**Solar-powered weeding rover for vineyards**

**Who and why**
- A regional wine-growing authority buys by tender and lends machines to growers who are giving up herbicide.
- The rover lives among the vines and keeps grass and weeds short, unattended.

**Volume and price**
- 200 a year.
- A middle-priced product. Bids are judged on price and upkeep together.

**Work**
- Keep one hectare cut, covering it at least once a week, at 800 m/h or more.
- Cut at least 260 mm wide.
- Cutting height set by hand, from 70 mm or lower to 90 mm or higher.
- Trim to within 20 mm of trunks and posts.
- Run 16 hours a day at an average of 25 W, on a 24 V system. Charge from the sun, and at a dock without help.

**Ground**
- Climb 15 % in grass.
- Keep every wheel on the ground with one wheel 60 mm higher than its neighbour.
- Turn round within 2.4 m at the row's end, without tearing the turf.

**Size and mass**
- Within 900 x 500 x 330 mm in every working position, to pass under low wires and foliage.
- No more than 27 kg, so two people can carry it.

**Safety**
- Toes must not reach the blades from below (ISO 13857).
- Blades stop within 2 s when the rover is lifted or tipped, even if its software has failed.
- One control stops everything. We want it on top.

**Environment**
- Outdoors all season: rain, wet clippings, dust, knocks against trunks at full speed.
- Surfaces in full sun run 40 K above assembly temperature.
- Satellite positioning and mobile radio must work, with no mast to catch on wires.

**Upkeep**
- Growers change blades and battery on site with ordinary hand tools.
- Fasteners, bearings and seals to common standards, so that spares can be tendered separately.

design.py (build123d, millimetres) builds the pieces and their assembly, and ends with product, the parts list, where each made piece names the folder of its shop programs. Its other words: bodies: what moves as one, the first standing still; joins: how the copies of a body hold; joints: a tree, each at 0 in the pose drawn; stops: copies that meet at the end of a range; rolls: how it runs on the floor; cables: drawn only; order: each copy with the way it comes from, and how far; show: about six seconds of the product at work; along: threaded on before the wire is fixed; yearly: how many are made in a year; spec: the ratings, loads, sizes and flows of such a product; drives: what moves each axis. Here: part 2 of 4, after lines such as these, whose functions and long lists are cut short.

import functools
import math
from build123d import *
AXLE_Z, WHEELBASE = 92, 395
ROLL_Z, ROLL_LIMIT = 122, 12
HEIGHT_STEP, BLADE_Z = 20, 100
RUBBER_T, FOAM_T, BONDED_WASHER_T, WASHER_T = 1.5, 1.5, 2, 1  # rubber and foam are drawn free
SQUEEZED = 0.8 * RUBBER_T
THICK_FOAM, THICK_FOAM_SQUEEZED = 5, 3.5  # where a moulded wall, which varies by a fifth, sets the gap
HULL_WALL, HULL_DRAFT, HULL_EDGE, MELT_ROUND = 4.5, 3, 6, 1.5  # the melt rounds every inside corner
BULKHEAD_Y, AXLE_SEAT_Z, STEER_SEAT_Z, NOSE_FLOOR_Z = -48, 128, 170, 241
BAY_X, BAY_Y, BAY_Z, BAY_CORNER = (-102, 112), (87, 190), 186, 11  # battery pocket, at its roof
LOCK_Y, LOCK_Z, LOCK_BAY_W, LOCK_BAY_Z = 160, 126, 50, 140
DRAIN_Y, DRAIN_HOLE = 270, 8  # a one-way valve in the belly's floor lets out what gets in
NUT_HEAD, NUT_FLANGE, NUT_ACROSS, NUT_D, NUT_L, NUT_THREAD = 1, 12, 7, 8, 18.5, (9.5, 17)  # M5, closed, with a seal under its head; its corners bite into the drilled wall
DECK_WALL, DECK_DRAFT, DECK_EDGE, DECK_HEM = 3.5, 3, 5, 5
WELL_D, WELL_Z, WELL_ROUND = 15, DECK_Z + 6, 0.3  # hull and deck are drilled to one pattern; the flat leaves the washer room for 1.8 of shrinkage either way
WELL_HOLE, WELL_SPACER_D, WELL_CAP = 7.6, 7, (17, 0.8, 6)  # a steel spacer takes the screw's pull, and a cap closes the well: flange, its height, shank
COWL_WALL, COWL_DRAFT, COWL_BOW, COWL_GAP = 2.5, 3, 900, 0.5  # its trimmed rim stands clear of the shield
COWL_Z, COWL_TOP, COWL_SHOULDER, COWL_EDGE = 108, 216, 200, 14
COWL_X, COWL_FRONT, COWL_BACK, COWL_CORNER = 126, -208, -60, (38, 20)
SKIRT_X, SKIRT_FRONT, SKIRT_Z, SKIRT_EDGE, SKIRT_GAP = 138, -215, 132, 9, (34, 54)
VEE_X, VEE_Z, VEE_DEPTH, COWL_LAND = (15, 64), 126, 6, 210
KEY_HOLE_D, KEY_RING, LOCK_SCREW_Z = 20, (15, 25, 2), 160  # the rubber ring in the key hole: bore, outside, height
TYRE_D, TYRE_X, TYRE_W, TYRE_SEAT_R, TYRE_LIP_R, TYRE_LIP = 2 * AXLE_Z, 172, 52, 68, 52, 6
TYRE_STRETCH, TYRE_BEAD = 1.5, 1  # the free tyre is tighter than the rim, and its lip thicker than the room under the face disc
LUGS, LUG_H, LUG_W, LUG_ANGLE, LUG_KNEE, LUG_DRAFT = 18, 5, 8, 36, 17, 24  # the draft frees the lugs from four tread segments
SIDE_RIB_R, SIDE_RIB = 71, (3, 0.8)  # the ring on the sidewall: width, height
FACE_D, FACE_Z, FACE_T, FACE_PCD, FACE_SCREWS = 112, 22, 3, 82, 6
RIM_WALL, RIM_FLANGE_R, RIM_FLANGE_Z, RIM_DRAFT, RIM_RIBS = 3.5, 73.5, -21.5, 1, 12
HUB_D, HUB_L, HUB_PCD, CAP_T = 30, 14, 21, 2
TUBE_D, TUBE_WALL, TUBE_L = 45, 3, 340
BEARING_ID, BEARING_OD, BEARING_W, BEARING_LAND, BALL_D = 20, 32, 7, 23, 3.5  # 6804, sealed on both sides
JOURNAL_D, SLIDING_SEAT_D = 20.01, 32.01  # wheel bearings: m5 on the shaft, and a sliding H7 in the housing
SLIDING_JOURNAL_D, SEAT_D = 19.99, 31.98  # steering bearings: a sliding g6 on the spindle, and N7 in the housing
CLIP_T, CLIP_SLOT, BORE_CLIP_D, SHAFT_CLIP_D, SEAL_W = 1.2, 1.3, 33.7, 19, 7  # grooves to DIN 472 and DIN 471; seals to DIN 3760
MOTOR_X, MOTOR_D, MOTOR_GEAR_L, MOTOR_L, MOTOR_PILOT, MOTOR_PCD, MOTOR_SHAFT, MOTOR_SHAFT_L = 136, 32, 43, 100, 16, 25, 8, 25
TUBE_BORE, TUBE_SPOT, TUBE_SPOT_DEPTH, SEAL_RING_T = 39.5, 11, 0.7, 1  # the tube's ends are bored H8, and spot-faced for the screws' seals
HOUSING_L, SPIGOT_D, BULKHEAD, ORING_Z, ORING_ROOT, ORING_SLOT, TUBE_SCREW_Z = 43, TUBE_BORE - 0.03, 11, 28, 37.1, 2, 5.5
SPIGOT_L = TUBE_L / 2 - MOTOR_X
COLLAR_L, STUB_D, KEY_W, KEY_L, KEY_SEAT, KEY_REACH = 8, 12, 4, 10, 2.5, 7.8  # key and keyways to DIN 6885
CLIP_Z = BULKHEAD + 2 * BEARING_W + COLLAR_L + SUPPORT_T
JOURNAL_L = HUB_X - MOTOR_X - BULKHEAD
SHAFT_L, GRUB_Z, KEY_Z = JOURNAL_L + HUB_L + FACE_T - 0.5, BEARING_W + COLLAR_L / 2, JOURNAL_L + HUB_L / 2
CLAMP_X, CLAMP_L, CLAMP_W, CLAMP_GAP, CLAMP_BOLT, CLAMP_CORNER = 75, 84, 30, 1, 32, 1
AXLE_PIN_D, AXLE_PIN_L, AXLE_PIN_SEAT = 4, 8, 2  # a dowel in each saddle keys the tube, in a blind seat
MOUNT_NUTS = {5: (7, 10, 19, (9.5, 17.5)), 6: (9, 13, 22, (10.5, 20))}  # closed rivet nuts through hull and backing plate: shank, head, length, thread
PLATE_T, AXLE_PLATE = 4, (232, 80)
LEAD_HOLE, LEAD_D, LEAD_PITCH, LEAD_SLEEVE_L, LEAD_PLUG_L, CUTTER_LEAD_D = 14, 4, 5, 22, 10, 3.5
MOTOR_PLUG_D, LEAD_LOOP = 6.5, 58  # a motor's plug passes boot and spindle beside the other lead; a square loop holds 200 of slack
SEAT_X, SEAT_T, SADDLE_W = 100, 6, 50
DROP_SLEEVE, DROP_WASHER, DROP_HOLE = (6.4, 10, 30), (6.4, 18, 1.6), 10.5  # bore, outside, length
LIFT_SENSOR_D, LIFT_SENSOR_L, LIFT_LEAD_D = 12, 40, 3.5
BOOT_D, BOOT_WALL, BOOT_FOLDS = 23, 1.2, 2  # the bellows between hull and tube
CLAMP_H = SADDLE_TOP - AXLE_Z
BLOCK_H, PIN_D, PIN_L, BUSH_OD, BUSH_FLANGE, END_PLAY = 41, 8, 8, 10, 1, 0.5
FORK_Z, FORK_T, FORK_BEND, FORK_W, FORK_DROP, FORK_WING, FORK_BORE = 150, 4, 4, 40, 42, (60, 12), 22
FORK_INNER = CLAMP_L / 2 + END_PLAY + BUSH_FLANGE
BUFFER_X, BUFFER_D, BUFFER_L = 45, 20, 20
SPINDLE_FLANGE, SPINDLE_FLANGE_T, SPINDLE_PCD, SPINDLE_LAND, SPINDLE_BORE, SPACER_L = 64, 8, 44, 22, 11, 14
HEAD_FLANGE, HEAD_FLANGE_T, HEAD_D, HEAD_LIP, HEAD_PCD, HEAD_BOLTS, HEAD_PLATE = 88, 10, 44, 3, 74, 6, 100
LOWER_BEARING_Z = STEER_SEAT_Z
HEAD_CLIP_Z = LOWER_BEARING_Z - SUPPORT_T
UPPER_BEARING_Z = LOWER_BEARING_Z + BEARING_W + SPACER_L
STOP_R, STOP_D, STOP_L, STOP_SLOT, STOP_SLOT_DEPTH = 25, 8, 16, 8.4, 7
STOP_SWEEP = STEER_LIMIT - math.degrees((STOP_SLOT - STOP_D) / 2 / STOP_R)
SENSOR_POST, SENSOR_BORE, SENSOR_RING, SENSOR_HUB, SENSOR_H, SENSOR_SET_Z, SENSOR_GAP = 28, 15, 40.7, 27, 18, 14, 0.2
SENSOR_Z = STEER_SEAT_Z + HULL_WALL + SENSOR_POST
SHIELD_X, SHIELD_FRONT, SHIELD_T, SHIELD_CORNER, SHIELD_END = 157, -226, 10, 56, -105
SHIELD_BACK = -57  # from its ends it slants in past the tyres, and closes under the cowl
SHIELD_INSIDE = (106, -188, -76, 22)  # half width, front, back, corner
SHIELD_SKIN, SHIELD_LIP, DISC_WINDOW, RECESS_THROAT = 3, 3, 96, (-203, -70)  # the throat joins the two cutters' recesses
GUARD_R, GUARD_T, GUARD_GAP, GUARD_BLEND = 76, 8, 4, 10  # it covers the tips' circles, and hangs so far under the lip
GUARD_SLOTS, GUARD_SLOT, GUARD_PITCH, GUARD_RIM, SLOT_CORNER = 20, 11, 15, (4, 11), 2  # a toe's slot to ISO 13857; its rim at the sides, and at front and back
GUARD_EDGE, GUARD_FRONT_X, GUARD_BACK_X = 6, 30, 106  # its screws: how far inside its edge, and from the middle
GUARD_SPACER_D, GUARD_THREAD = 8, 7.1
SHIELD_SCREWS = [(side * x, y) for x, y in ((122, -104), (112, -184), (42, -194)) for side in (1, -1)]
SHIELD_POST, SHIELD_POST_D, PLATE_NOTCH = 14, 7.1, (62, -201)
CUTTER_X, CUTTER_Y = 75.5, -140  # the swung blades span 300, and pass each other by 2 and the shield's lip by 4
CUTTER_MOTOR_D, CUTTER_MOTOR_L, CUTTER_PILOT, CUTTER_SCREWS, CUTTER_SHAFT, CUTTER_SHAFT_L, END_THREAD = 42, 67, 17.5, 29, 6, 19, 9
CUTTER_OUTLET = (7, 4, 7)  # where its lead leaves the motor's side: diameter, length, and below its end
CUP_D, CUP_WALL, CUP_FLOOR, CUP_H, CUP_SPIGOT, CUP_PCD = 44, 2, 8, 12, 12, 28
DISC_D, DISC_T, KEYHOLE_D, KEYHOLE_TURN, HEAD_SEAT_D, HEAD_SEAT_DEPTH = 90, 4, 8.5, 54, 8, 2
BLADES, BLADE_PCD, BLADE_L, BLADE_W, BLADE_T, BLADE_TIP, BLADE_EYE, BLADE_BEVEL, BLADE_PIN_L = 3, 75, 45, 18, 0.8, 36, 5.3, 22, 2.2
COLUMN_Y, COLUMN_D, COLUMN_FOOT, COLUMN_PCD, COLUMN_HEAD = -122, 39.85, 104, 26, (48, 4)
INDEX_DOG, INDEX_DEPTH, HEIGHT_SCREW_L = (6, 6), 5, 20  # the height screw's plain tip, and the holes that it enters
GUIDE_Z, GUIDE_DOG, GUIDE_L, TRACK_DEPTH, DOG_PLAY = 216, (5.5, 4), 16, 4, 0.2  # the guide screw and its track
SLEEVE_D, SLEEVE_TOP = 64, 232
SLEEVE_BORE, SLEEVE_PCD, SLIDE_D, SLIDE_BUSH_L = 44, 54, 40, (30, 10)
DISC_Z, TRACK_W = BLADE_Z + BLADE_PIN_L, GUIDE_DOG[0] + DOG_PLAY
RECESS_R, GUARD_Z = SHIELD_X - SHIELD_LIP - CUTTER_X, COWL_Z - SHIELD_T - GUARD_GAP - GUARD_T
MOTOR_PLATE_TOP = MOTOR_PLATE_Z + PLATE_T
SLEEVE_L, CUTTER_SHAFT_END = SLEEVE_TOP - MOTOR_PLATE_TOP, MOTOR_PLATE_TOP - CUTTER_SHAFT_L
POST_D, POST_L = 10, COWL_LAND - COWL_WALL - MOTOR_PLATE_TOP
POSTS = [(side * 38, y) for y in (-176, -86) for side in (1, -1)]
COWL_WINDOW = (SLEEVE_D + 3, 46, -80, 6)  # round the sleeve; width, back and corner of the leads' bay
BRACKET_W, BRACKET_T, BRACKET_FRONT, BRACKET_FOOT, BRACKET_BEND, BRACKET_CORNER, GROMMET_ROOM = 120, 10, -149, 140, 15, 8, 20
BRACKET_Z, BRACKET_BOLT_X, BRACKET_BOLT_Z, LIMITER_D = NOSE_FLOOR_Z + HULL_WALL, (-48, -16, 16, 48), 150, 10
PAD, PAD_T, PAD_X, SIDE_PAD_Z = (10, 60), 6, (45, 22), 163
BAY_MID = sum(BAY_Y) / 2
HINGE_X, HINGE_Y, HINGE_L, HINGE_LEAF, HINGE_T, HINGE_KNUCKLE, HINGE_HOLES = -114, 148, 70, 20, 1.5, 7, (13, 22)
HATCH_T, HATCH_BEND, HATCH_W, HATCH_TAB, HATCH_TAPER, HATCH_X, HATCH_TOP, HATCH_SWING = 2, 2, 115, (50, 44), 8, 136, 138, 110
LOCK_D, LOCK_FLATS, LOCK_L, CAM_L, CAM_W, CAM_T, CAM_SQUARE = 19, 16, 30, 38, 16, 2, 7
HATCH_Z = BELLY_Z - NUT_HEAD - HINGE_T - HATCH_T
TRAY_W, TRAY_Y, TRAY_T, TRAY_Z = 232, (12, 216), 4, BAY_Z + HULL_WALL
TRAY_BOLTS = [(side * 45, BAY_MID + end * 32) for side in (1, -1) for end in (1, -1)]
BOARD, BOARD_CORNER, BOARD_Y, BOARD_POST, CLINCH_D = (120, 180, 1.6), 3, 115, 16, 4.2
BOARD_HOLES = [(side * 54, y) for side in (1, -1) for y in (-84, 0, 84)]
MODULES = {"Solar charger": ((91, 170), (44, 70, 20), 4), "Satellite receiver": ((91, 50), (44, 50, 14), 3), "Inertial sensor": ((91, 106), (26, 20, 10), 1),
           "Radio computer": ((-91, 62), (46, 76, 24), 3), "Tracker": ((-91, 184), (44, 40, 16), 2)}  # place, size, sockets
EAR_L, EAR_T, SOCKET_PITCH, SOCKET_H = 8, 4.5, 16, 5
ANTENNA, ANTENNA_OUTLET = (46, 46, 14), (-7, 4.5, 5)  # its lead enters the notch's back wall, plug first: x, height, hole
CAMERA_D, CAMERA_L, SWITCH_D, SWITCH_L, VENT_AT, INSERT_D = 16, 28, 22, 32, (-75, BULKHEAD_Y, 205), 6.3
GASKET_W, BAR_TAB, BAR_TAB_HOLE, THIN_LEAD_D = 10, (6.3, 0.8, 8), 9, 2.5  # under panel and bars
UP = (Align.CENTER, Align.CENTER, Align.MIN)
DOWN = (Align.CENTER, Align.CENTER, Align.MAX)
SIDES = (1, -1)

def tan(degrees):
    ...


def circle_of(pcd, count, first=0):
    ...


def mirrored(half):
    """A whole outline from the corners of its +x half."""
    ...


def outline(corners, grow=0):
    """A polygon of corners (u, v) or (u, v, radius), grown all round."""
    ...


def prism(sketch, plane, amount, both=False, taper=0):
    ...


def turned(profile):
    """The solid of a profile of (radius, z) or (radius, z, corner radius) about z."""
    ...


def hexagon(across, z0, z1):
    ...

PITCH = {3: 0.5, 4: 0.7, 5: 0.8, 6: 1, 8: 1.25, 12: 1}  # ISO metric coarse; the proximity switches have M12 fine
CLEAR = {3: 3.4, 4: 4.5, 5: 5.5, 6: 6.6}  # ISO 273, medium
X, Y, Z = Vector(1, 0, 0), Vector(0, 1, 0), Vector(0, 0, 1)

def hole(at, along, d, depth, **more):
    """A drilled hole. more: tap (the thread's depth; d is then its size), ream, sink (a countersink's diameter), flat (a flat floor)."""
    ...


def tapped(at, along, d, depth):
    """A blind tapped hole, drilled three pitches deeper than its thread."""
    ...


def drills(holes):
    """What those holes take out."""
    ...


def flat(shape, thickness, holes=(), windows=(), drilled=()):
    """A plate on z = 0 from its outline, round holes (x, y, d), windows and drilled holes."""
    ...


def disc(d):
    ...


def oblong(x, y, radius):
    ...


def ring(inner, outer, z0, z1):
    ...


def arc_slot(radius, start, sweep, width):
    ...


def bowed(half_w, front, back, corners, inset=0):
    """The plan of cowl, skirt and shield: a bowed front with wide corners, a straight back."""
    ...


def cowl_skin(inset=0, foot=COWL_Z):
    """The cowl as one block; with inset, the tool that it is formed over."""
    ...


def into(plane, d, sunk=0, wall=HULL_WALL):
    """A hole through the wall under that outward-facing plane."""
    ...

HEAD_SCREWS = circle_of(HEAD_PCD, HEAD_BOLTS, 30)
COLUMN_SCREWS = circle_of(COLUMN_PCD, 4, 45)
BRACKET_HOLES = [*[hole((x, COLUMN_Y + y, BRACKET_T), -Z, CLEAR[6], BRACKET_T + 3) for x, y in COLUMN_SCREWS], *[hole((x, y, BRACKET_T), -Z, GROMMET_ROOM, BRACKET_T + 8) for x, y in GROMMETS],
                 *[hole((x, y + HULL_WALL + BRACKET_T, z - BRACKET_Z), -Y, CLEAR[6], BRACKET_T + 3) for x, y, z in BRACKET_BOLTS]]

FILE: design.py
def make_nose_bracket():  # ties the column to the foot of the bulkhead, so a bump on the shield goes to the front axle; its underside lies on z = 0
    wall, foot = BULKHEAD_Y + HULL_WALL, BRACKET_FOOT - BRACKET_Z
    with BuildPart() as bracket:
        with BuildSketch(Plane.YZ):
            add(outline([(BRACKET_FRONT, 0), (wall, 0, BRACKET_BEND), (wall, foot), (wall + BRACKET_T, foot), (wall + BRACKET_T, BRACKET_T, BRACKET_BEND + BRACKET_T), (BRACKET_FRONT, BRACKET_T)]))
        extrude(amount=BRACKET_W / 2, both=True)
        fillet(bracket.edges().filter_by(Axis.Z).group_by(Axis.Y)[0], BRACKET_CORNER)
        fillet(bracket.edges().filter_by(Axis.Y).group_by(Axis.Z)[0], BRACKET_CORNER)
        add(drills(BRACKET_HOLES), mode=Mode.SUBTRACT)
    return bracket.part


def module_ears(name):
    (x, y), (_, length, _), _ = MODULES[name]
    return [(x, y + end * (length + EAR_L) / 2) for end in SIDES]


BOARD_POSTS = [(x, BOARD_Y + y) for x, y in BOARD_HOLES]
TRAY_HOLES = [*[hole((x, y, TRAY_T), -Z, CLINCH_D, TRAY_T + 1) for x, y in BOARD_POSTS], *[hole((x, y, TRAY_T), -Z, 3, TRAY_T + 2, tap=TRAY_T + 2) for name in MODULES for x, y in module_ears(name)]]


def make_tray():
    return flat(oblong((-TRAY_W / 2, TRAY_W / 2), TRAY_Y, 8), TRAY_T, [(x, y, CLEAR[5]) for x, y in TRAY_BOLTS],
                [oblong((-36, 36), (TRAY_Y[0] + 20, BAY_Y[0] - 10), 10)], TRAY_HOLES)


def make_main_board():
    return flat(oblong((-BOARD[0] / 2, BOARD[0] / 2), (-BOARD[1] / 2, BOARD[1] / 2), BOARD_CORNER), BOARD[2], [(x, y, 3.2) for x, y in BOARD_HOLES])


def lock_cutout():
    """The cam lock's standard hole: round, with two flats."""
    with BuildSketch() as sketch:
        Circle(LOCK_D / 2 + 0.1)
        Rectangle(2 * LOCK_D, LOCK_FLATS + 0.2, mode=Mode.INTERSECT)
    return sketch.sketch


HATCH_FOLD = HATCH_X - HATCH_T - HATCH_BEND
HATCH_LEFT = [(HATCH_FOLD - 6, LOCK_Y - HATCH_TAB[0] / 2, 2), (HATCH_FOLD - 6, BAY_MID - HATCH_W / 2, 6), (HINGE_X + HINGE_KNUCKLE, BAY_MID - HATCH_W / 2, 6)]
HATCH_RIGHT = [(HINGE_X + HINGE_KNUCKLE, BAY_MID + HATCH_W / 2, 6), (HATCH_FOLD - 6, BAY_MID + HATCH_W / 2, 6), (HATCH_FOLD - 6, LOCK_Y + HATCH_TAB[0] / 2, 2)]


def make_hatch():  # its underside lies on z = 0
    (root, tip), high, inner = HATCH_TAB, HATCH_TOP - HATCH_Z, HATCH_X - HATCH_T
    with BuildPart() as hatch:
        with BuildSketch(Plane.XZ.offset(-LOCK_Y)):
            add(outline([(HATCH_FOLD - 1, 0), (HATCH_X, 0, HATCH_BEND + HATCH_T), (HATCH_X, high), (inner, high), (inner, HATCH_T, HATCH_BEND), (HATCH_FOLD - 1, HATCH_T)]))
        extrude(amount=root / 2, both=True)
        with BuildSketch(Plane((0, LOCK_Y, 0), Y, X)):
            add(outline(mirrored([(root / 2, 0), (root / 2, HATCH_TAPER), (tip / 2, high, 3)])))
        extrude(amount=HATCH_X, mode=Mode.INTERSECT)
        with BuildSketch(Plane((inner, LOCK_Y, LOCK_Z - HATCH_Z), Y, X)):
            add(lock_cutout())
        extrude(amount=HATCH_T, mode=Mode.SUBTRACT)
        with BuildSketch():
            add(outline([(HATCH_FOLD, LOCK_Y - root / 2), *HATCH_LEFT, *HATCH_RIGHT, (HATCH_FOLD, LOCK_Y + root / 2)]))
        extrude(amount=HATCH_T)
    return hatch.part


def make_battery_pad():  # drawn free; soft foam, about 20 N at a quarter squeezed. The pocket's draft leads the side pads in, and they hold the pack with about 50 N
    return flat(oblong((-PAD[0] / 2, PAD[0] / 2), (-PAD[1] / 2, PAD[1] / 2), 3), PAD_T)


# ================================================================ wheel and its drive; z runs along the axle, outward
@functools.cache
def make_tyre():  # the left one, drawn free
    crown, carcass, side, bore = TYRE_D / 2, TYRE_D / 2 - LUG_H, TYRE_W / 2, TYRE_SEAT_R - TYRE_STRETCH
    lug_foot = carcass - 9
    lean = (crown - lug_foot) * tan(LUG_DRAFT)
    half, ridge = LUG_W / 2 + lean + 1, [(-lean, -(lean + LUG_KNEE) * tan(LUG_ANGLE)), (LUG_KNEE, 0), (side + 2 * lean, 0)]
    with BuildPart() as lug:
        with BuildSketch(Plane((lug_foot, 0, 0), Z, X)):  # it slants out from the middle, and runs square over the shoulder
            Polygon(*[(u, v - half) for u, v in ridge], *[(u, v + half) for u, v in ridge[::-1]], align=None)
        extrude(amount=crown - lug_foot + 1, taper=LUG_DRAFT)
        add(turned([(lug_foot, -side), (crown, -side), (crown, side - 4, 7), (lug_foot, side - 0.5)]), mode=Mode.INTERSECT)
    with BuildPart() as tyre:
        add(turned([(bore + (FACE_Z - TYRE_LIP - RIM_FLANGE_Z) * tan(RIM_DRAFT), RIM_FLANGE_Z), (RIM_FLANGE_R + 0.5, RIM_FLANGE_Z), (RIM_FLANGE_R + 0.5, -side), (carcass - 8, -side), (carcass, 7 - side),
                    (carcass, side - 7), (carcass - 8, side), (FACE_D / 2 + 5, side, 6), (FACE_D / 2 + 0.5, FACE_Z + TYRE_BEAD), (TYRE_LIP_R - TYRE_STRETCH, FACE_Z + TYRE_BEAD),
                    (TYRE_LIP_R - TYRE_STRETCH, FACE_Z - TYRE_LIP), (bore, FACE_Z - TYRE_LIP, 5)]))
        width, high = SIDE_RIB
        add(turned([(SIDE_RIB_R - width / 2 - high, side - high), (SIDE_RIB_R + width / 2 + high, side - high), (SIDE_RIB_R + width / 2 - high, side + high), (SIDE_RIB_R - width / 2 + high, side + high)]))
        other = lug.part.mirror(Plane.XY).rotate(Axis.Z, 180 / LUGS)
        with PolarLocations(0, LUGS):
            add([lug.part, other], clean=False)
    return tyre.part


def make_right_tyre():  # its chevrons point the same way as the left one's
    with BuildPart() as tyre:
        mirror(make_tyre(), about=Plane.XZ)
    return tyre.part


def rim_profile():
    """The rim's outside and inside, each from the hub to the flange."""
    shoulder, web, back, lean = FACE_Z - TYRE_LIP, FACE_Z - RIM_WALL, RIM_FLANGE_Z - RIM_WALL, tan(RIM_DRAFT)
    outside = [(HUB_D / 2 + 0.2, FACE_Z), (TYRE_LIP_R - 0.2, FACE_Z, 2), (TYRE_LIP_R, shoulder), (TYRE_SEAT_R, shoulder, 5), (TYRE_SEAT_R + (shoulder - RIM_FLANGE_Z) * lean, RIM_FLANGE_Z), (RIM_FLANGE_R - 0.05, RIM_FLANGE_Z)]
    inside = [(HUB_D / 2 + 0.5, web), (TYRE_LIP_R - RIM_WALL - 0.2, web, 1), (TYRE_LIP_R - RIM_WALL, shoulder - RIM_WALL, 2), (TYRE_SEAT_R - RIM_WALL, shoulder - RIM_WALL, 1.5),
              (TYRE_SEAT_R - RIM_WALL + (shoulder - RIM_WALL - back) * lean, back, 2), (RIM_FLANGE_R, back)]
    return outside, inside


def make_rim():
    outside, inside = rim_profile()
    top, barrel = FACE_Z - TYRE_LIP - RIM_WALL + 1, TYRE_SEAT_R - RIM_WALL + 1.5
    with BuildPart() as rib:
        with BuildSketch(Plane.XY.offset(top)):
            with Locations((barrel, 0)):
                Rectangle(barrel - TYRE_LIP_R, 2.4, align=(Align.MAX, Align.CENTER))
        with BuildSketch(Plane.XY.offset(top - 24)):
            with Locations((barrel, 0)):
                Rectangle(3, 1.6, align=(Align.MAX, Align.CENTER))
        loft(ruled=True)
    with BuildPart() as rim:
        add(turned([*outside, *inside[::-1]]))
        with PolarLocations(0, RIM_RIBS):
            add(rib.part)
        with Locations(*[(x, y, FACE_Z - RIM_WALL) for x, y in circle_of(FACE_PCD, FACE_SCREWS)]):
            Cone(CLEAR[5] / 2 + 0.1, CLEAR[5] / 2, RIM_WALL, align=UP, mode=Mode.SUBTRACT)
    return rim.part


HUB_SCREWS = circle_of(HUB_PCD, 3, 60)


def make_face_disc():
    return flat(disc(FACE_D), FACE_T, [(0, 0, STUB_D + 0.2), *[(x, y, CLEAR[4]) for x, y in HUB_SCREWS], *[(x, y, CLEAR[5]) for x, y in circle_of(FACE_PCD, FACE_SCREWS)]])


def make_hub_cap():
    return flat(disc(HUB_D), CAP_T, [(0, 0, CLEAR[5]), *[(x, y, CLEAR[4]) for x, y in HUB_SCREWS]])


def bush_profile(outer, bore, length, edge=0.5):
    """Outside and inside of a plain sleeve with chamfered ends, each from z = 0 up."""
    return ([(outer / 2 - edge, 0), (outer / 2, edge), (outer / 2, length - edge), (outer / 2 - edge, length)],
            [(bore / 2 + edge, 0), (bore / 2, edge), (bore / 2, length - edge), (bore / 2 + edge, length)])


def lathe_part(profile, grooves=(), holes=()):
    """A turned piece from its outside and inside, less grooves (inner diameter, outer diameter, z, width) and holes."""
    outside, inside = profile
    with BuildPart() as piece:
        add(turned([*outside, *(inside or [(0, outside[0][1]), (0, outside[-1][1])])[::-1]]))
        for inner, outer, z, width in grooves:
            add(ring(inner, outer, z, z + width), mode=Mode.SUBTRACT)
        if holes:
            add(drills(holes), mode=Mode.SUBTRACT)
    return piece.part


HUB = bush_profile(HUB_D, STUB_D, HUB_L)
HUB_HOLES = [hole((x, y, HUB_L), -Z, 4, HUB_L + 3, tap=HUB_L + 3) for x, y in HUB_SCREWS]


def make_hub():
    with BuildPart() as hub:
        add(lathe_part(HUB, holes=HUB_HOLES))
        Box(KEY_REACH, KEY_W, HUB_L, align=(Align.MIN, Align.CENTER, Align.MIN), mode=Mode.SUBTRACT)
    return hub.part


SHAFT = ([(BEARING_ID / 2 - 0.5, 0), (JOURNAL_D / 2, 0.5), (JOURNAL_D / 2, BEARING_W), (BEARING_LAND / 2, BEARING_W), (BEARING_LAND / 2, BEARING_W + COLLAR_L), (JOURNAL_D / 2, BEARING_W + COLLAR_L),
          (JOURNAL_D / 2, JOURNAL_L - 1.5), (BEARING_ID / 2 - 0.6, JOURNAL_L), (STUB_D / 2 - 0.015, JOURNAL_L), (STUB_D / 2 - 0.015, SHAFT_L - 0.5), (STUB_D / 2 - 0.5, SHAFT_L)], [])
SHAFT_HOLES = [hole((0, 0, 0), Z, MOTOR_SHAFT + 0.03, MOTOR_SHAFT_L - BULKHEAD + 2, ream=True), tapped((0, 0, SHAFT_L), -Z, 5, 11.5),
               hole((BEARING_LAND / 2, 0, GRUB_Z), -X, 6, BEARING_LAND / 2 - 0.5, tap=BEARING_LAND / 2 - 0.5)]


def make_wheel_shaft():
    with BuildPart() as shaft:
        add(lathe_part(SHAFT, holes=SHAFT_HOLES))
        with BuildSketch(Plane((STUB_D / 2 - KEY_SEAT, 0, KEY_Z), Z, X)):
            SlotOverall(KEY_L, KEY_W)
        extrude(amount=KEY_W, mode=Mode.SUBTRACT)
    return shaft.part


HOUSING = ([(SPIGOT_D / 2 - 0.8, 0), (SPIGOT_D / 2, 2), (SPIGOT_D / 2, SPIGOT_L), (TUBE_D / 2 - 0.5, SPIGOT_L), (TUBE_D / 2, SPIGOT_L + 0.5), (TUBE_D / 2, HOUSING_L - 0.5), (TUBE_D / 2 - 0.5, HOUSING_L)],
           [(MOTOR_PILOT / 2 + 0.5, 0), (MOTOR_PILOT / 2, 0.5), (MOTOR_PILOT / 2, BULKHEAD - 1), (BEARING_OD / 2 - 1.5, BULKHEAD - 1), (BEARING_OD / 2 - 1.5, BULKHEAD), (SLIDING_SEAT_D / 2, BULKHEAD),
            (SLIDING_SEAT_D / 2, HOUSING_L - 1.2), (BEARING_OD / 2 + 0.5, HOUSING_L)])
HOUSING_GROOVES = [(ORING_ROOT, TUBE_D, ORING_Z, ORING_SLOT), (BEARING_OD - 1, BORE_CLIP_D, CLIP_Z, CLIP_SLOT)]
MOTOR_SCREWS, MOTOR_SCREW_Z = circle_of(MOTOR_PCD, 4, 45), 5
HOUSING_HOLES = [*[hole((x, y, BULKHEAD), -Z, 6, BULKHEAD - MOTOR_SCREW_Z, flat=True) for x, y in MOTOR_SCREWS], *[hole((x, y, MOTOR_SCREW_Z), -Z, CLEAR[3], MOTOR_SCREW_Z + 0.5) for x, y in MOTOR_SCREWS],
                 *[hole((side * SPIGOT_D / 2, 0, TUBE_SCREW_Z), -side * X, 5, SPIGOT_D / 2 - 5, tap=SPIGOT_D / 2 - 5) for side in SIDES],
                 hole((SPIGOT_D / 2, 0, BULKHEAD + GRUB_Z), -X, CLEAR[6], 5)]  # the set screw goes in by the last, which lies behind the O-ring


def make_bearing_housing():
    return lathe_part(HOUSING, HOUSING_GROOVES, HOUSING_HOLES)


TUBE_SEAT_L = SPIGOT_L + 2
TUBE_END = [(TUBE_D / 2 - TUBE_WALL, TUBE_L / 2 - TUBE_SEAT_L - 0.5), (TUBE_BORE / 2, TUBE_L / 2 - TUBE_SEAT_L), (TUBE_BORE / 2, TUBE_L / 2 - 1.5), (TUBE_BORE / 2 + 0.7, TUBE_L / 2)]  # the chamfer leads the O-ring in
TUBE = ([(TUBE_D / 2, -TUBE_L / 2), (TUBE_D / 2, TUBE_L / 2)], [*[(r, -z) for r, z in TUBE_END[::-1]], *TUBE_END])
TUBE_SPOTS = [hole((end * (MOTOR_X + TUBE_SCREW_Z), 0, side * TUBE_D / 2), -side * Z, TUBE_SPOT, TUBE_SPOT_DEPTH, flat=True) for side in SIDES for end in SIDES]
TUBE_HOLES = [hole(h["at"], h["along"], 5.2, TUBE_WALL + 1) for h in TUBE_SPOTS]
TUBE_PIN_SEATS = [hole((end * CLAMP_X, 0, TUBE_D / 2), -Z, AXLE_PIN_D + 0.1, AXLE_PIN_SEAT, flat=True) for end in SIDES]
TUBE_LEAD_HOLE = hole((0, 0, TUBE_D / 2), -Z, LEAD_HOLE, TUBE_WALL + 3)


def make_axle_tube():
    with BuildPart() as tube:
        add(Plane.YZ * lathe_part(TUBE))
        add(drills([*TUBE_SPOTS, *TUBE_HOLES, *TUBE_PIN_SEATS, TUBE_LEAD_HOLE]), mode=Mode.SUBTRACT)
    return tube.part


def saddle(height):
    """The outline of a block that lies on the tube, whose axis is the origin."""
    with BuildSketch() as sketch:
        add(outline(mirrored([(CLAMP_L / 2, CLAMP_GAP, 1), (CLAMP_L / 2, height, CLAMP_CORNER)])))
        Circle(TUBE_D / 2, mode=Mode.SUBTRACT)
        fillet(sketch.vertices().sort_by_distance((0, 0, 0))[:2], 1)
    return sketch.sketch


CLAMP_HOLES = [hole((side * CLAMP_BOLT, CLAMP_H, CLAMP_W / 2), -Y, CLEAR[6], CLAMP_H) for side in SIDES]

CLAMP_THREADS = [tapped((side * CLAMP_BOLT, CLAMP_GAP, CLAMP_W / 2), Y, 6, 17) for side in SIDES]
SADDLE_HOLES = [*CLAMP_THREADS, hole((0, CLAMP_H, CLAMP_W / 2), -Y, AXLE_PIN_D - 0.02, CLAMP_H - TUBE_D / 2 + 2, ream=True),
                *[hole((side * CLAMP_BOLT, CLAMP_H, CLAMP_W / 2 + SEAT_X - CLAMP_X), -Y, DROP_HOLE, CLAMP_H) for side in SIDES]]
BLOCK_HOLES = [*CLAMP_THREADS, *[tapped((side * CLAMP_L / 2, ROLL_Z - AXLE_Z, CLAMP_W / 2), -side * X, 6, 13) for side in SIDES],
               hole((0, BLOCK_H, CLAMP_W / 2), -Y, LEAD_HOLE, BLOCK_H - TUBE_D / 2 + 3)]
SEAT_HOLES = [hole((0, 0, SEAT_T), -Z, LIFT_SENSOR_D, SEAT_T + 3, tap=SEAT_T + 3)]


def make_axle_clamp():
    return flat(saddle(CLAMP_H), CLAMP_W, drilled=CLAMP_HOLES)


def make_axle_saddle():  # clamped on the front tube; its outer end slides on two sleeves, and is the proximity switch's target
    return flat(saddle(CLAMP_H), SADDLE_W, drilled=SADDLE_HOLES)


def seat_outline():
    return oblong((-CLAMP_W / 2, CLAMP_W / 2), (-CLAMP_L / 2, CLAMP_L / 2), 2)


def make_axle_seat():  # the sleeves' bolts hold it under the hull; the proximity switch is sealed into its thread, flush with its underside
    return flat(seat_outline(), SEAT_T, [(0, end * CLAMP_BOLT, CLEAR[6]) for end in SIDES], drilled=SEAT_HOLES)


def make_clamp_gasket():  # drawn free; the seat squeezes it by a fifth, to the heads of the rivet nuts
    return flat(seat_outline(), RUBBER_T, [(0, 0, LIFT_SENSOR_D), *[(0, end * CLAMP_BOLT, MOUNT_NUTS[6][1]) for end in SIDES]])


def make_pivot_block():
    return flat(saddle(BLOCK_H), CLAMP_W, drilled=BLOCK_HOLES)


# ================================================================ rear joint
SPINDLE_SCREWS = circle_of(SPINDLE_PCD, 4, 45)
FORK_FOLD = FORK_INNER - FORK_BEND
FORK_WEB = [(FORK_W / 2, 3 - FORK_FOLD, 3), (FORK_WING[0], -FORK_WING[1], 10), (FORK_WING[0], FORK_WING[1], 10), (FORK_W / 2, FORK_FOLD - 3, 3)]
FORK_CHEEK = [(FORK_W / 2, -FORK_BEND - FORK_T - 3), (12, -FORK_DROP, 11)]
FORK_WEB_HOLES = [(0, 0, FORK_BORE), *[(x, y, CLEAR[5]) for x, y in SPINDLE_SCREWS], *[(side * BUFFER_X, 0, CLEAR[6]) for side in SIDES]]
FORK_HOLES = [hole((0, FORK_INNER + FORK_T, ROLL_Z - FORK_Z), -Y, BUSH_OD, 2 * (FORK_INNER + FORK_T) + 2, ream=True)]


def make_fork():  # the top of its web lies on z = 0
    outer = FORK_INNER + FORK_T
    with BuildPart() as fork:
        with BuildSketch(Plane.YZ):
            add(outline(mirrored([(outer, 0, FORK_BEND + FORK_T), (outer, -FORK_DROP), (FORK_INNER, -FORK_DROP), (FORK_INNER, -FORK_T, FORK_BEND)])))
        extrude(amount=FORK_W / 2, both=True)
        with BuildSketch(Plane.XZ):
            add(outline(mirrored([(FORK_W / 2, 0), *FORK_CHEEK])))
        extrude(amount=outer, both=True, mode=Mode.INTERSECT)
        with BuildSketch():
            add(outline(mirrored([(FORK_W / 2, -FORK_FOLD), *FORK_WEB, (FORK_W / 2, FORK_FOLD)])))
        extrude(amount=-FORK_T)
        add(drills([*FORK_HOLES, *[hole((x, y, 0), -Z, d, FORK_T) for x, y, d in FORK_WEB_HOLES]]), mode=Mode.SUBTRACT)
    return fork.part


LAND_TOP, JOURNAL_TOP, SPINDLE_L = LOWER_BEARING_Z - FORK_Z, SENSOR_Z - FORK_Z, SENSOR_Z + SENSOR_H + 1 - FORK_Z
SPINDLE = ([(SPINDLE_FLANGE / 2 - 0.5, 0), (SPINDLE_FLANGE / 2, 0.5), (SPINDLE_FLANGE / 2, SPINDLE_FLANGE_T - 0.5), (SPINDLE_FLANGE / 2 - 0.5, SPINDLE_FLANGE_T), (SPINDLE_LAND / 2, SPINDLE_FLANGE_T),
            (SPINDLE_LAND / 2, LAND_TOP - 0.8), (SPINDLE_LAND / 2 - 0.3, LAND_TOP), (SLIDING_JOURNAL_D / 2, LAND_TOP), (SLIDING_JOURNAL_D / 2, JOURNAL_TOP - 0.8), (BEARING_ID / 2 - 0.4, JOURNAL_TOP),
            (SENSOR_BORE / 2 - 0.01, JOURNAL_TOP), (SENSOR_BORE / 2 - 0.01, SPINDLE_L - 0.4), (SENSOR_BORE / 2 - 0.4, SPINDLE_L)],
           [(SPINDLE_BORE / 2 + 2, 0), (SPINDLE_BORE / 2, 2), (SPINDLE_BORE / 2, SPINDLE_L - 0.5), (SPINDLE_BORE / 2 + 0.5, SPINDLE_L)])
SPINDLE_GROOVES = [(SHAFT_CLIP_D, BEARING_ID + 1, UPPER_BEARING_Z + BEARING_W - FORK_Z, CLIP_SLOT)]
SPINDLE_HOLES = [*[hole((x, y, 0), Z, 5, SPINDLE_FLANGE_T + 3, tap=SPINDLE_FLANGE_T + 3) for x, y in SPINDLE_SCREWS], hole((0, STOP_R, 0), Z, STOP_D - 0.03, SPINDLE_FLANGE_T + 2, ream=True)]


def make_spindle():
    return lathe_part(SPINDLE, SPINDLE_GROOVES, SPINDLE_HOLES)


HEAD_SEAT = UPPER_BEARING_Z + BEARING_W - STEER_SEAT_Z
HEAD = ([(HEAD_FLANGE / 2 - 0.5, -HEAD_FLANGE_T), (HEAD_FLANGE / 2, 0.5 - HEAD_FLANGE_T), (HEAD_FLANGE / 2, -SQUEEZED - 0.5), (HEAD_FLANGE / 2 - 0.5, -SQUEEZED), (HEAD_D / 2, -SQUEEZED), (HEAD_D / 2, HEAD_SEAT + HEAD_LIP - 1), (HEAD_D / 2 - 1, HEAD_SEAT + HEAD_LIP)],
        [(BEARING_OD / 2 + 0.4, -HEAD_FLANGE_T), (SEAT_D / 2, 0.7 - HEAD_FLANGE_T), (SEAT_D / 2, HEAD_SEAT), (BEARING_OD / 2 - 1.5, HEAD_SEAT), (BEARING_OD / 2 - 1.5, HEAD_SEAT + HEAD_LIP)])
HEAD_GROOVES = [(BEARING_OD - 1, BORE_CLIP_D, HEAD_CLIP_Z - STEER_SEAT_Z - CLIP_SLOT, CLIP_SLOT)]
HEAD_HOLES = [hole((x, y, -HEAD_FLANGE_T), Z, CLEAR[5], HEAD_FLANGE_T) for x, y in HEAD_SCREWS]


def stop_slot():
    return arc_slot(STOP_R, 90 - STOP_SWEEP, 2 * STOP_SWEEP, STOP_SLOT)


def make_steering_housing():
    with BuildPart() as housing:
        add(lathe_part(HEAD, HEAD_GROOVES, HEAD_HOLES))
        with BuildSketch(Plane.XY.offset(-HEAD_FLANGE_T)):
            add(stop_slot())
        extrude(amount=STOP_SLOT_DEPTH, mode=Mode.SUBTRACT)
    return housing.part


def make_steering_gasket():  # drawn free; squeezed by a fifth, to the heads of the rivet nuts
    return flat(disc(HEAD_FLANGE), RUBBER_T, [(0, 0, HEAD_D + 0.5), *[(x, y, MOUNT_NUTS[5][1]) for x, y in HEAD_SCREWS]])


SPACER = bush_profile(BEARING_LAND + 0.6, BEARING_ID + 0.2, SPACER_L, 0.3)


def make_bearing_spacer():
    return lathe_part(SPACER)


# ================================================================ cutting block
KEY_HOLE_AT = Plane((0, COWL_FRONT + VEE_DEPTH + (LOCK_SCREW_Z - COWL_Z) * tan(COWL_DRAFT), LOCK_SCREW_Z), X, (0, -1, tan(COWL_DRAFT)))
COWL_HOLES = [into(KEY_HOLE_AT, KEY_HOLE_D, wall=COWL_WALL + 1), *[hole((x, y, COWL_LAND), -Z, CLEAR[5], COWL_WALL + 1) for x, y in POSTS]]


def cowl_window():
    d, width, back, corner = COWL_WINDOW
    with BuildSketch() as window:
        with Locations((0, COLUMN_Y)):
            Circle(d / 2)
        add(oblong((-width / 2, width / 2), (COLUMN_Y, back), corner))
        fillet(window.vertices().filter_by(lambda v: abs(abs(v.X) - width / 2) < 0.01).group_by(Axis.Y)[0], corner)
    return window.sketch


def make_cowl():
    with BuildPart() as cowl:
        add(cowl_skin(0, COWL_Z + COWL_GAP))
        add(cowl_skin(COWL_WALL, COWL_Z - 10), mode=Mode.SUBTRACT)
        with BuildSketch(Plane.XY.offset(COWL_LAND - COWL_WALL - 1)):
            add(cowl_window())
        extrude(amount=COWL_WALL + 2, mode=Mode.SUBTRACT)
        add(drills(COWL_HOLES), mode=Mode.SUBTRACT)
    return cowl.part


CUTTERS = [(side * CUTTER_X, CUTTER_Y) for side in SIDES]
SHIELD_HOLES = [hole((x, y, SHIELD_T), -Z, SHIELD_POST_D, SHIELD_SKIN + 1) for x, y in SHIELD_SCREWS]
GUARD_SCREWS = [*[(side * GUARD_FRONT_X, CUTTER_Y - GUARD_R + GUARD_EDGE) for side in SIDES], *[(k * GUARD_BACK_X, SHIELD_BACK - GUARD_EDGE) for k in (1, 0, -1)]]
GUARD_THREADS = [hole((x, y, 0), Z, 4, GUARD_THREAD + 2 * PITCH[4], tap=GUARD_THREAD) for x, y in GUARD_SCREWS]  # blind, so the shield's top stays plain


def shield_outline():
    half_w, front, back, corner = SHIELD_INSIDE
    slant = SHIELD_BACK - SHIELD_END
    with BuildSketch() as bow_plate:
        add(bowed(SHIELD_X, SHIELD_FRONT, SHIELD_BACK, (SHIELD_CORNER, 5)))
        add(outline(mirrored([(SHIELD_X + slant, SHIELD_FRONT - 5), (SHIELD_X + slant, SHIELD_END - slant), (SHIELD_X - slant, SHIELD_BACK)])), mode=Mode.INTERSECT)
        fillet(bow_plate.vertices().filter_by(lambda v: v.Y > SHIELD_END - 1), 5)
        add(bowed(half_w, front, back, (corner, corner)), mode=Mode.SUBTRACT)
        with Locations(*CUTTERS):
            Circle(DISC_WINDOW / 2, mode=Mode.SUBTRACT)
    return bow_plate.sketch


def shield_recess(inset=0):
    front, back = RECESS_THROAT
    with BuildSketch() as recess:
        with Locations(*CUTTERS):
            Circle(RECESS_R - inset)
        add(oblong((-CUTTER_X, CUTTER_X), (front + inset, back - inset), 0))
    return recess.sketch


def make_shield():
    with BuildPart() as shield:
        add(flat(shield_outline(), SHIELD_T, drilled=SHIELD_HOLES + GUARD_THREADS))
        with BuildSketch():
            add(shield_recess())
        extrude(amount=SHIELD_T - SHIELD_SKIN, mode=Mode.SUBTRACT)
    return shield.part


def make_blade_guard():  # its slots run the way it drives, so grass rises through them and clippings fall out; toes and stones stay below
    side_rim, end_rim = GUARD_RIM
    with BuildSketch() as blank:
        with Locations((0, CUTTER_Y)):
            SlotCenterToCenter(2 * CUTTER_X, 2 * GUARD_R)
        add(oblong((-GUARD_BACK_X - GUARD_EDGE, GUARD_BACK_X + GUARD_EDGE), (CUTTER_Y, SHIELD_BACK), GUARD_EDGE))
        fillet(blank.vertices().filter_by(lambda v: abs(v.X) > GUARD_BACK_X + 1 and CUTTER_Y < v.Y < SHIELD_BACK - GUARD_EDGE - 1), GUARD_BLEND)
    with BuildSketch() as slots:
        with Locations((0, CUTTER_Y)):
            SlotOverall(2 * (CUTTER_X + GUARD_R - side_rim), 2 * (GUARD_R - end_rim))
            with GridLocations(GUARD_PITCH, 0, GUARD_SLOTS, 1):
                Rectangle(GUARD_SLOT, 2 * GUARD_R, mode=Mode.INTERSECT)
        fillet(slots.vertices().filter_by(lambda v: abs(v.X % GUARD_PITCH - GUARD_PITCH / 2) > GUARD_SLOT / 2 - 0.01), SLOT_CORNER)
    return flat(blank.sketch, GUARD_T, [(x, y, CLEAR[4]) for x, y in GUARD_SCREWS], [slots.sketch])


CUTTER_MOTOR_SCREWS = [(x, y + end * CUTTER_SCREWS / 2) for x, y in CUTTERS for end in SIDES]
SLEEVE_SCREWS = circle_of(SLEEVE_PCD, 4, 45)


def make_motor_plate():  # it fills the cowl's skirt
    half_w, front = PLATE_NOTCH
    return flat(bowed(SKIRT_X, SKIRT_FRONT, COWL_BACK - 2, (COWL_CORNER[0] + 8, 30), COWL_WALL + 2), PLATE_T,
                [*[(x, y, CUTTER_PILOT + 0.3) for x, y in CUTTERS], *[(x, y, CLEAR[4]) for x, y in CUTTER_MOTOR_SCREWS], (0, COLUMN_Y, SLIDE_D + 2),
                 *[(x, y, CLEAR[5]) for x, y in (*SHIELD_SCREWS, *POSTS, *[(x, COLUMN_Y + y) for x, y in SLEEVE_SCREWS])]], [oblong((-half_w, half_w), (SHIELD_FRONT, front), 3)])


SLEEVE = bush_profile(SLEEVE_D, SLEEVE_BORE, SLEEVE_L, 0.8)
SLEEVE_HOLES = [*[tapped((x, y, 0), Z, 5, 14) for x, y in SLEEVE_SCREWS], *[hole((0, -SLEEVE_D / 2, z - MOTOR_PLATE_TOP), Y, 8, 16, tap=16) for z in (LOCK_SCREW_Z, GUIDE_Z)]]


def make_sleeve():  # its plastic bushes lie 88 apart on the column at the least, so one hand on the shield's edge slides it
    return lathe_part(SLEEVE, holes=SLEEVE_HOLES)


def rod_profile(d, length, edge):
    return bush_profile(d, 0, length, edge)[0], []


COLUMN_L = NOSE_FLOOR_Z - THICK_FOAM_SQUEEZED - COLUMN_FOOT
COLUMN = ([(COLUMN_D / 2 - 1, 0), (COLUMN_D / 2, 1), (COLUMN_D / 2, COLUMN_L - COLUMN_HEAD[1]), (COLUMN_HEAD[0] / 2, COLUMN_L - COLUMN_HEAD[1]), (COLUMN_HEAD[0] / 2, COLUMN_L - 0.5), (COLUMN_HEAD[0] / 2 - 0.5, COLUMN_L)], [])
COLUMN_HOLES = [tapped((x, y, COLUMN_L), -Z, 6, 18) for x, y in COLUMN_SCREWS]
HEIGHT_HOLES = [hole((0, -SLIDE_D / 2, LOCK_SCREW_Z - COLUMN_FOOT - step * HEIGHT_STEP), Y, INDEX_DOG[0] + DOG_PLAY, INDEX_DEPTH, flat=True) for step in range(3)]
TRACK_Z = GUIDE_Z - HEIGHT_STEP - COLUMN_FOOT


def make_column():  # the guide screw runs in its track, which keys the block and keeps it on when the height screw is out
    with BuildPart() as column:
        add(lathe_part(COLUMN, holes=COLUMN_HOLES + HEIGHT_HOLES))
        with BuildSketch(Plane((0, TRACK_DEPTH - SLIDE_D / 2, TRACK_Z), Z, -Y)):
            SlotCenterToCenter(2 * HEIGHT_STEP, TRACK_W)
        extrude(amount=TRACK_DEPTH, mode=Mode.SUBTRACT)
    return column.part


def make_column_gasket():  # drawn free; the spacers pass through it, and carry the column on the bracket
    return flat(disc(COLUMN_HEAD[0]), THICK_FOAM, [(x, y, LIMITER_D) for x, y in COLUMN_SCREWS])


POST = rod_profile(POST_D, POST_L, 0.5)
POST_HOLES = [tapped((0, 0, 0), Z, 5, 11.5), tapped((0, 0, POST_L), -Z, 5, 11.5)]


def make_cowl_post():
    return lathe_part(POST, holes=POST_HOLES)


DISC_SCREWS = circle_of(CUP_PCD, 3, 60)
CUP_PILOT = DISC_Z + DISC_T - CUTTER_SHAFT_END
CUP = ([(CUP_SPIGOT / 2 - 0.5, -CUP_PILOT), (CUP_SPIGOT / 2, 0.5 - CUP_PILOT), (CUP_SPIGOT / 2, 0), (CUP_D / 2 - 0.5, 0), (CUP_D / 2, 0.5), (CUP_D / 2, CUP_H)],
       [(CUTTER_SHAFT / 2 + 0.015, -CUP_PILOT), (CUTTER_SHAFT / 2 + 0.015, CUP_FLOOR), (CUP_D / 2 - CUP_WALL, CUP_FLOOR), (CUP_D / 2 - CUP_WALL, CUP_H)])
CUP_HOLES = [*[hole((x, y, 0), Z, 4, CUP_FLOOR + 3, tap=CUP_FLOOR + 3) for x, y in DISC_SCREWS], hole((CUP_D / 2, 0, CUP_FLOOR / 2), -X, 4, CUP_D / 2 - 1, tap=CUP_D / 2 - 1)]


def make_cutter_hub():  # the cup keeps grass from winding onto the shaft; the set screw drives it, and it stands on the shaft's end screw
    return lathe_part(CUP, holes=CUP_HOLES)


BLADE_PIVOTS = circle_of(BLADE_PCD, BLADES)
DISC_HOLES = [hole((x, y, DISC_T), -Z, 4, DISC_T + 3, tap=DISC_T + 3) for x, y in BLADE_PIVOTS]
HEAD_SEATS = [hole((x, y, 0), Z, HEAD_SEAT_D, HEAD_SEAT_DEPTH, flat=True) for x, y in DISC_SCREWS]


def disc_blank():
    keyholes = [arc_slot(CUP_PCD / 2, 60 + 120 * k, KEYHOLE_TURN, CLEAR[4]) for k in range(3)]
    return flat(disc(DISC_D), DISC_T, [(0, 0, CUP_SPIGOT + 0.2), *[(x, y, KEYHOLE_D) for x, y in circle_of(CUP_PCD, 3, 60 + KEYHOLE_TURN)]], keyholes)


def make_cutter_disc():  # the screws' heads lie in seats, so it turns to its keyholes only when they are eased three turns and it is lifted
    with BuildPart() as cutter:
        add(disc_blank())
        add(drills(DISC_HOLES + HEAD_SEATS), mode=Mode.SUBTRACT)
    return cutter.part


def blade_outline():
    return oblong((BLADE_TIP - BLADE_L, BLADE_TIP), (-BLADE_W / 2, BLADE_W / 2), 0)


def make_blade():  # both long edges cut, as the cutter runs both ways
    with BuildPart() as blade:
        add(flat(blade_outline(), BLADE_T, [(0, 0, BLADE_EYE)]))
        with BuildSketch(Plane.YZ):
            add(outline(mirrored([(BLADE_W / 2, 0), (BLADE_W / 2 - BLADE_T / tan(BLADE_BEVEL), BLADE_T)])))
        extrude(amount=BLADE_L, both=True, mode=Mode.INTERSECT)
    return blade.part


# ================================================================ bought parts
CAP_HEAD = {3: (5.5, 2.5), 5: (8.5, 4), 6: (10, 5), 8: (13, 6)}  # ISO 4762: head, key
BUTTON_HEAD = {3: (5.7, 1.65, 2), 4: (7.6, 2.2, 2.5), 5: (9.5, 2.75, 3), 6: (10.5, 3.3, 4)}  # ISO 7380: head, height, key


def socket_screw(d, length, head, key, socket):
    """A shank under the profile of a head, with a hexagon socket."""
    top = head[-1][1]
    with BuildPart() as screw:
        add(turned([(0, -length), (0.38 * d, -length), (d / 2, 0.12 * d - length), *head, (0, top)]))
        add(hexagon(key, top - socket, top), mode=Mode.SUBTRACT)
    return screw.part


def make_cap_screw(d, length):
    head, key = CAP_HEAD[d]
    return socket_screw(d, length, [(d / 2, 0), (head / 2, 0), (head / 2, 0.9 * d), (head / 2 - 0.1 * d, d)], key, 0.55 * d)


def make_button_screw(d, length):
    head, high, key = BUTTON_HEAD[d]
    return socket_screw(d, length, [(d / 2, 0), (head / 2, 0), (head / 2, 0.15 * high), (0.42 * head, 0.55 * high), (0.65 * key, high)], key, 0.6 * high)


def make_countersunk_screw(length):  # M5
    return socket_screw(5, length, [(2.5, -3.1), (5.6, 0)], 3, 1.9)


def make_set_screw(d, length):
    return socket_screw(d, length, [(d / 2, 0)], d / 2, 0.55 * d)


def dog_pointed(screw, length, dog):
    """An M8 screw whose tip is turned down to a plain pin."""
    with BuildPart() as pointed:
        add(screw)
        add(ring(dog[0], 9, -length, dog[1] - length), mode=Mode.SUBTRACT)
    return pointed.part


def make_height_screw():
    return dog_pointed(make_cap_screw(8, HEIGHT_SCREW_L), HEIGHT_SCREW_L, INDEX_DOG)


def make_guide_screw():
    return dog_pointed(make_set_screw(8, GUIDE_L), GUIDE_L, GUIDE_DOG)


def make_slide_bush(length):
    return lathe_part(bush_profile(SLEEVE_BORE + 0.06, SLIDE_D + 0.05, length))


def make_shoulder_screw(d, length, shoulder, shoulder_l, head, head_h, key):
    """The shoulder's end lies on z = 0."""
    return socket_screw(d, length, [(d / 2, 0), (shoulder / 2 - 0.015, 0), (shoulder / 2 - 0.015, shoulder_l), (head / 2, shoulder_l), (head / 2, shoulder_l + head_h - 0.5), (head / 2 - 0.5, shoulder_l + head_h)], key, 0.6 * head_h)


def make_nut(d, across, high, collar=0):
    with BuildPart() as nut:
        add(hexagon(across, 0, high))
        if collar:
            Cylinder(0.46 * across, high + collar, align=UP)
        Cylinder(d / 2, 2 * (high + collar), mode=Mode.SUBTRACT)
    return nut.part


def make_washer(bore, outside, thick):
    return ring(bore, outside, 0, thick)


def make_standoff(length, thread=3, shank=CLINCH_D):  # self-clinching
    return ring(thread, shank, 0, length)


def rivet_nut(d, shank, flange, length, thread, head):  # the bulge that setting raises behind the plate is left out
    (start, end), r = thread, d / 2
    return turned([(r + 0.3, head), (flange / 2, head), (flange / 2, 0), (shank / 2, 0), (shank / 2, 0.4 - length), (shank / 2 - 0.4, -length), (0, -length), (0, -end - 0.5), (r, -end - 0.5), (r, -start), (r + 0.3, -start)])


def make_mount_nut(d):  # the screw draws the seat or flange onto its head, so no plastic or rubber carries the preload
    return rivet_nut(d, *MOUNT_NUTS[d], SQUEEZED)


def make_rivet_nut():
    with BuildPart() as nut:
        add(hexagon(NUT_ACROSS, -NUT_THREAD[0], 0))
        Cylinder(NUT_ACROSS / 2 - 0.5, NUT_THREAD[0], align=DOWN, mode=Mode.SUBTRACT)
        add(rivet_nut(5, NUT_ACROSS - 0.1, NUT_FLANGE, NUT_L, NUT_THREAD, NUT_HEAD))
    return nut.part


def make_well_cap():  # drawn free; its rib grips the well, and a blade lifts it by its flange
    (flange, high, length), r = WELL_CAP, WELL_D / 2 - 0.2
    return turned([(0, high), (flange / 2 - 1.5, high), (flange / 2, 0.2), (flange / 2, 0), (r, 0), (r, -2), (r + 0.4, -2.5), (r + 0.4, -3.5), (r - 0.4, -length), (r - 1.8, -length), (r - 1.8, -1), (0, -1)])


def make_drain_valve():  # drawn free; the belly's face lies on z = 0, and the slit in its beak is left out
    r = DRAIN_HOLE / 2 + 0.3
    return turned([(0, 6), (1, 6), (r - 1, 1.5), (r + 2, 1.5), (r + 2, 0), (r, 0), (r, -HULL_WALL), (r + 0.6, -HULL_WALL), (r - 0.5, -HULL_WALL - 1), (2.5, -HULL_WALL - 1), (2.5, 0), (0, 5)])


def make_lift_sensor():  # its face lies on z = 0
    r = LIFT_SENSOR_D / 2
    return turned([(0, 0), (r - 0.6, 0), (r, -0.6), (r, 4 - LIFT_SENSOR_L), (r - 1.5, 4 - LIFT_SENSOR_L), (r - 2.5, -LIFT_SENSOR_L), (0, -LIFT_SENSOR_L)])


def make_axle_boot():  # drawn free; the hull's underside lies on z = 0. Its barbed ends hold in hull and tube, and the leads slide in it
    r, top, foot = LEAD_HOLE / 2 + 0.3, HULL_WALL + PLATE_T, AXLE_Z + TUBE_D / 2 - AXLE_SEAT_Z
    bore, step, neck = SPINDLE_BORE / 2, foot / (2 * BOOT_FOLDS), foot - TUBE_WALL - 1.5
    folds = [(BOOT_D / 2 if k % 2 else r + 1.5, k * step) for k in range(2 * BOOT_FOLDS + 1)]
    return turned([(bore, top + 2), (r - 0.5, top + 2), (r + 0.5, top), (r, top), (r, 0), *folds, (r, foot), (r, neck), (r + 0.5, neck), (r - 0.5, neck - 2), (bore, neck - 2),
                   (bore, foot), *[(x - BOOT_WALL, z) for x, z in folds[-2:0:-1]], (bore, 0)])


def make_key_ring():  # the cowl's face lies on z = 0
    (bore, outside, high), r = KEY_RING, KEY_HOLE_D / 2
    return turned([(bore / 2, high, 0.9), (outside / 2, high, 1.5), (outside / 2, 0), (r, 0), (r, -COWL_WALL - 0.6), (r + 1, -COWL_WALL - 0.6), (r - 0.5, -COWL_WALL - 2.5), (bore / 2, -COWL_WALL - 2.5)])


def make_bar_tab():  # its foot lies on z = 0
    width, thick, length = BAR_TAB
    return prism(outline([(-thick / 2, 0), (-thick / 2, -length), (thick / 2, -length), (thick / 2, -thick), (4, -thick), (4, 0)]), Plane.XZ, width / 2, both=True)


def make_side_insert():  # its knurl bites into the wall
    knurl = INSERT_D / 2 + 0.04
    return turned([(2, 0), (knurl, 0), (knurl, -8.6), (knurl - 0.4, -9), (0, -9), (0, -8), (2, -8)])


def ball_path(play=0):
    with BuildPart() as path:
        with Locations((0, 0, BEARING_W / 2)):
            Torus((BEARING_ID + BEARING_OD) / 4, BALL_D / 2 + play)
    return path.part


def make_inner_ring():
    with BuildPart() as inner:
        add(ring(BEARING_ID, 23.8, 0, BEARING_W))
        add(ball_path(0.05), mode=Mode.SUBTRACT)
    return inner.part


def make_outer_ring():  # with its seals; its balls are drawn as one ring
    race = BEARING_OD / 2
    with BuildPart() as outer:
        add(turned([(12, 0.3), (race - 1.9, 0.3), (race - 1.9, 0), (race, 0), (race, BEARING_W), (race - 1.9, BEARING_W), (race - 1.9, BEARING_W - 0.3), (12, BEARING_W - 0.3)]))
        add(ball_path())
    return outer.part


def make_bore_circlip():
    with BuildPart() as clip:
        with BuildSketch():
            Circle(BORE_CLIP_D / 2)
            Circle(BORE_CLIP_D / 2 - 2.8, mode=Mode.SUBTRACT)
            with Locations((5.6, -12.8), (-5.6, -12.8)):
                Circle(2.3)  # lugs
                Circle(1.25, mode=Mode.SUBTRACT)
            Rectangle(6, BORE_CLIP_D, align=(Align.CENTER, Align.MAX), mode=Mode.SUBTRACT)
        extrude(amount=CLIP_T)
    return clip.part


def make_shaft_circlip():
    with BuildPart() as clip:
        with BuildSketch():
            Circle(SHAFT_CLIP_D / 2 + 2.3)
            with Locations((4, -10.8), (-4, -10.8)):
                Circle(1.9)  # lugs
                Circle(1, mode=Mode.SUBTRACT)
            Circle(SHAFT_CLIP_D / 2, mode=Mode.SUBTRACT)
            Rectangle(3.6, 2 * SHAFT_CLIP_D, align=(Align.CENTER, Align.MAX), mode=Mode.SUBTRACT)
        extrude(amount=CLIP_T)
    return clip.part


def make_lip_seal(shaft):  # its closed side lies on z = 0
    r, case = shaft / 2, BEARING_OD / 2 + 0.1
    return turned([(case - 0.4, 0), (case, 0.7), (case, SEAL_W - 0.7), (case - 0.4, SEAL_W), (case - 1.5, SEAL_W), (case - 1.5, 2), (r + 2, 2), (r + 2.3, SEAL_W - 0.5), (r + 1.3, SEAL_W - 0.5), (r, 5), (r + 1, 2), (r + 1, 0)])


def make_o_ring(bore, cord):
    with BuildPart() as seal:
        Torus((bore + cord) / 2, cord / 2)
    return seal.part


def make_key():
    with BuildPart() as key:
        with BuildSketch():
            SlotOverall(KEY_L, KEY_W)
        extrude(amount=KEY_W)
    return key.part


def make_gear_motor():  # face on z = 0; gearbox, motor and encoder lie behind it
    r = MOTOR_D / 2
    with BuildPart() as motor:
        add(turned([(MOTOR_SHAFT / 2 + 0.1, 2), (MOTOR_PILOT / 2 - 0.02, 2), (MOTOR_PILOT / 2 - 0.02, 0), (r, 0), (r, -MOTOR_GEAR_L), (r - 0.6, -MOTOR_GEAR_L), (r - 0.6, 12 - MOTOR_L),
                    (r - 2, 12 - MOTOR_L), (r - 2, -MOTOR_L, 2), (MOTOR_PLUG_D / 2, -MOTOR_L), (MOTOR_PLUG_D / 2, 3 - MOTOR_L), (0, 3 - MOTOR_L), (0, -8), (MOTOR_SHAFT / 2 + 0.1, -8)]))
        with Locations(*MOTOR_SCREWS):
            Cylinder(1.5, 7, align=DOWN, mode=Mode.SUBTRACT)
    return motor.part


def make_motor_shaft(d, length, flat_l):
    with BuildPart() as shaft:
        add(turned([(0, -8), (d / 2, -8), (d / 2, length - 0.4), (d / 2 - 0.4, length), (0, length)]))
        with Locations((3 * d / 8, 0, length)):
            Box(d, d, flat_l, align=(Align.MIN, Align.CENTER, Align.MAX), mode=Mode.SUBTRACT)
    return shaft.part


def make_cutter_shaft():
    with BuildPart() as shaft:
        add(make_motor_shaft(CUTTER_SHAFT, CUTTER_SHAFT_L, 12))
        with Locations((0, 0, CUTTER_SHAFT_L)):
            Hole(1.5, END_THREAD)
    return shaft.part

def make_cutter_motor():  # face on z = 0; its lead is moulded in
    r, (d, length, below) = CUTTER_MOTOR_D / 2, CUTTER_OUTLET
    with BuildPart() as motor:
        add(turned([(CUTTER_SHAFT / 2 + 0.1, 3.5), (CUTTER_PILOT / 2, 3.5), (CUTTER_PILOT / 2, 0), (r, 0, 1), (r, -CUTTER_MOTOR_L, 2), (8, -CUTTER_MOTOR_L), (8, -CUTTER_MOTOR_L - 4),
                    (0, -CUTTER_MOTOR_L - 4), (0, -8), (CUTTER_SHAFT / 2 + 0.1, -8)]))
        with BuildSketch(Plane.XZ):
            with Locations((0, below - CUTTER_MOTOR_L)):
                Circle(d / 2)
        extrude(amount=r + length)
        with Locations(*[(0, end * CUTTER_SCREWS / 2) for end in SIDES]):
            Cylinder(2, 6, align=DOWN, mode=Mode.SUBTRACT)
    return motor.part


def make_lead_sleeve(bore, length, lead=LEAD_D, pitch=LEAD_PITCH):  # drawn free; the bore squeezes it onto two leads
    r = bore / 2 + 0.4
    with BuildPart() as sleeve:
        add(turned([(0, 2), (r + 1.5, 2, 1), (r + 1.5, 0), (r, 0), (r, 1.5 - length), (r - 0.7, -length), (0, -length)]))
        with Locations(*[(side * pitch / 2, 0) for side in SIDES]):
            Hole(lead / 2)
    return sleeve.part


def make_antenna_sleeve():  # drawn free
    r, bore = ANTENNA_OUTLET[2] / 2 + 0.2, THIN_LEAD_D / 2
    return turned([(bore, 2), (r + 0.5, 2), (r + 0.5, 0), (r, 0), (r, 1 - DECK_WALL), (r - 0.5, -DECK_WALL), (bore, -DECK_WALL)])
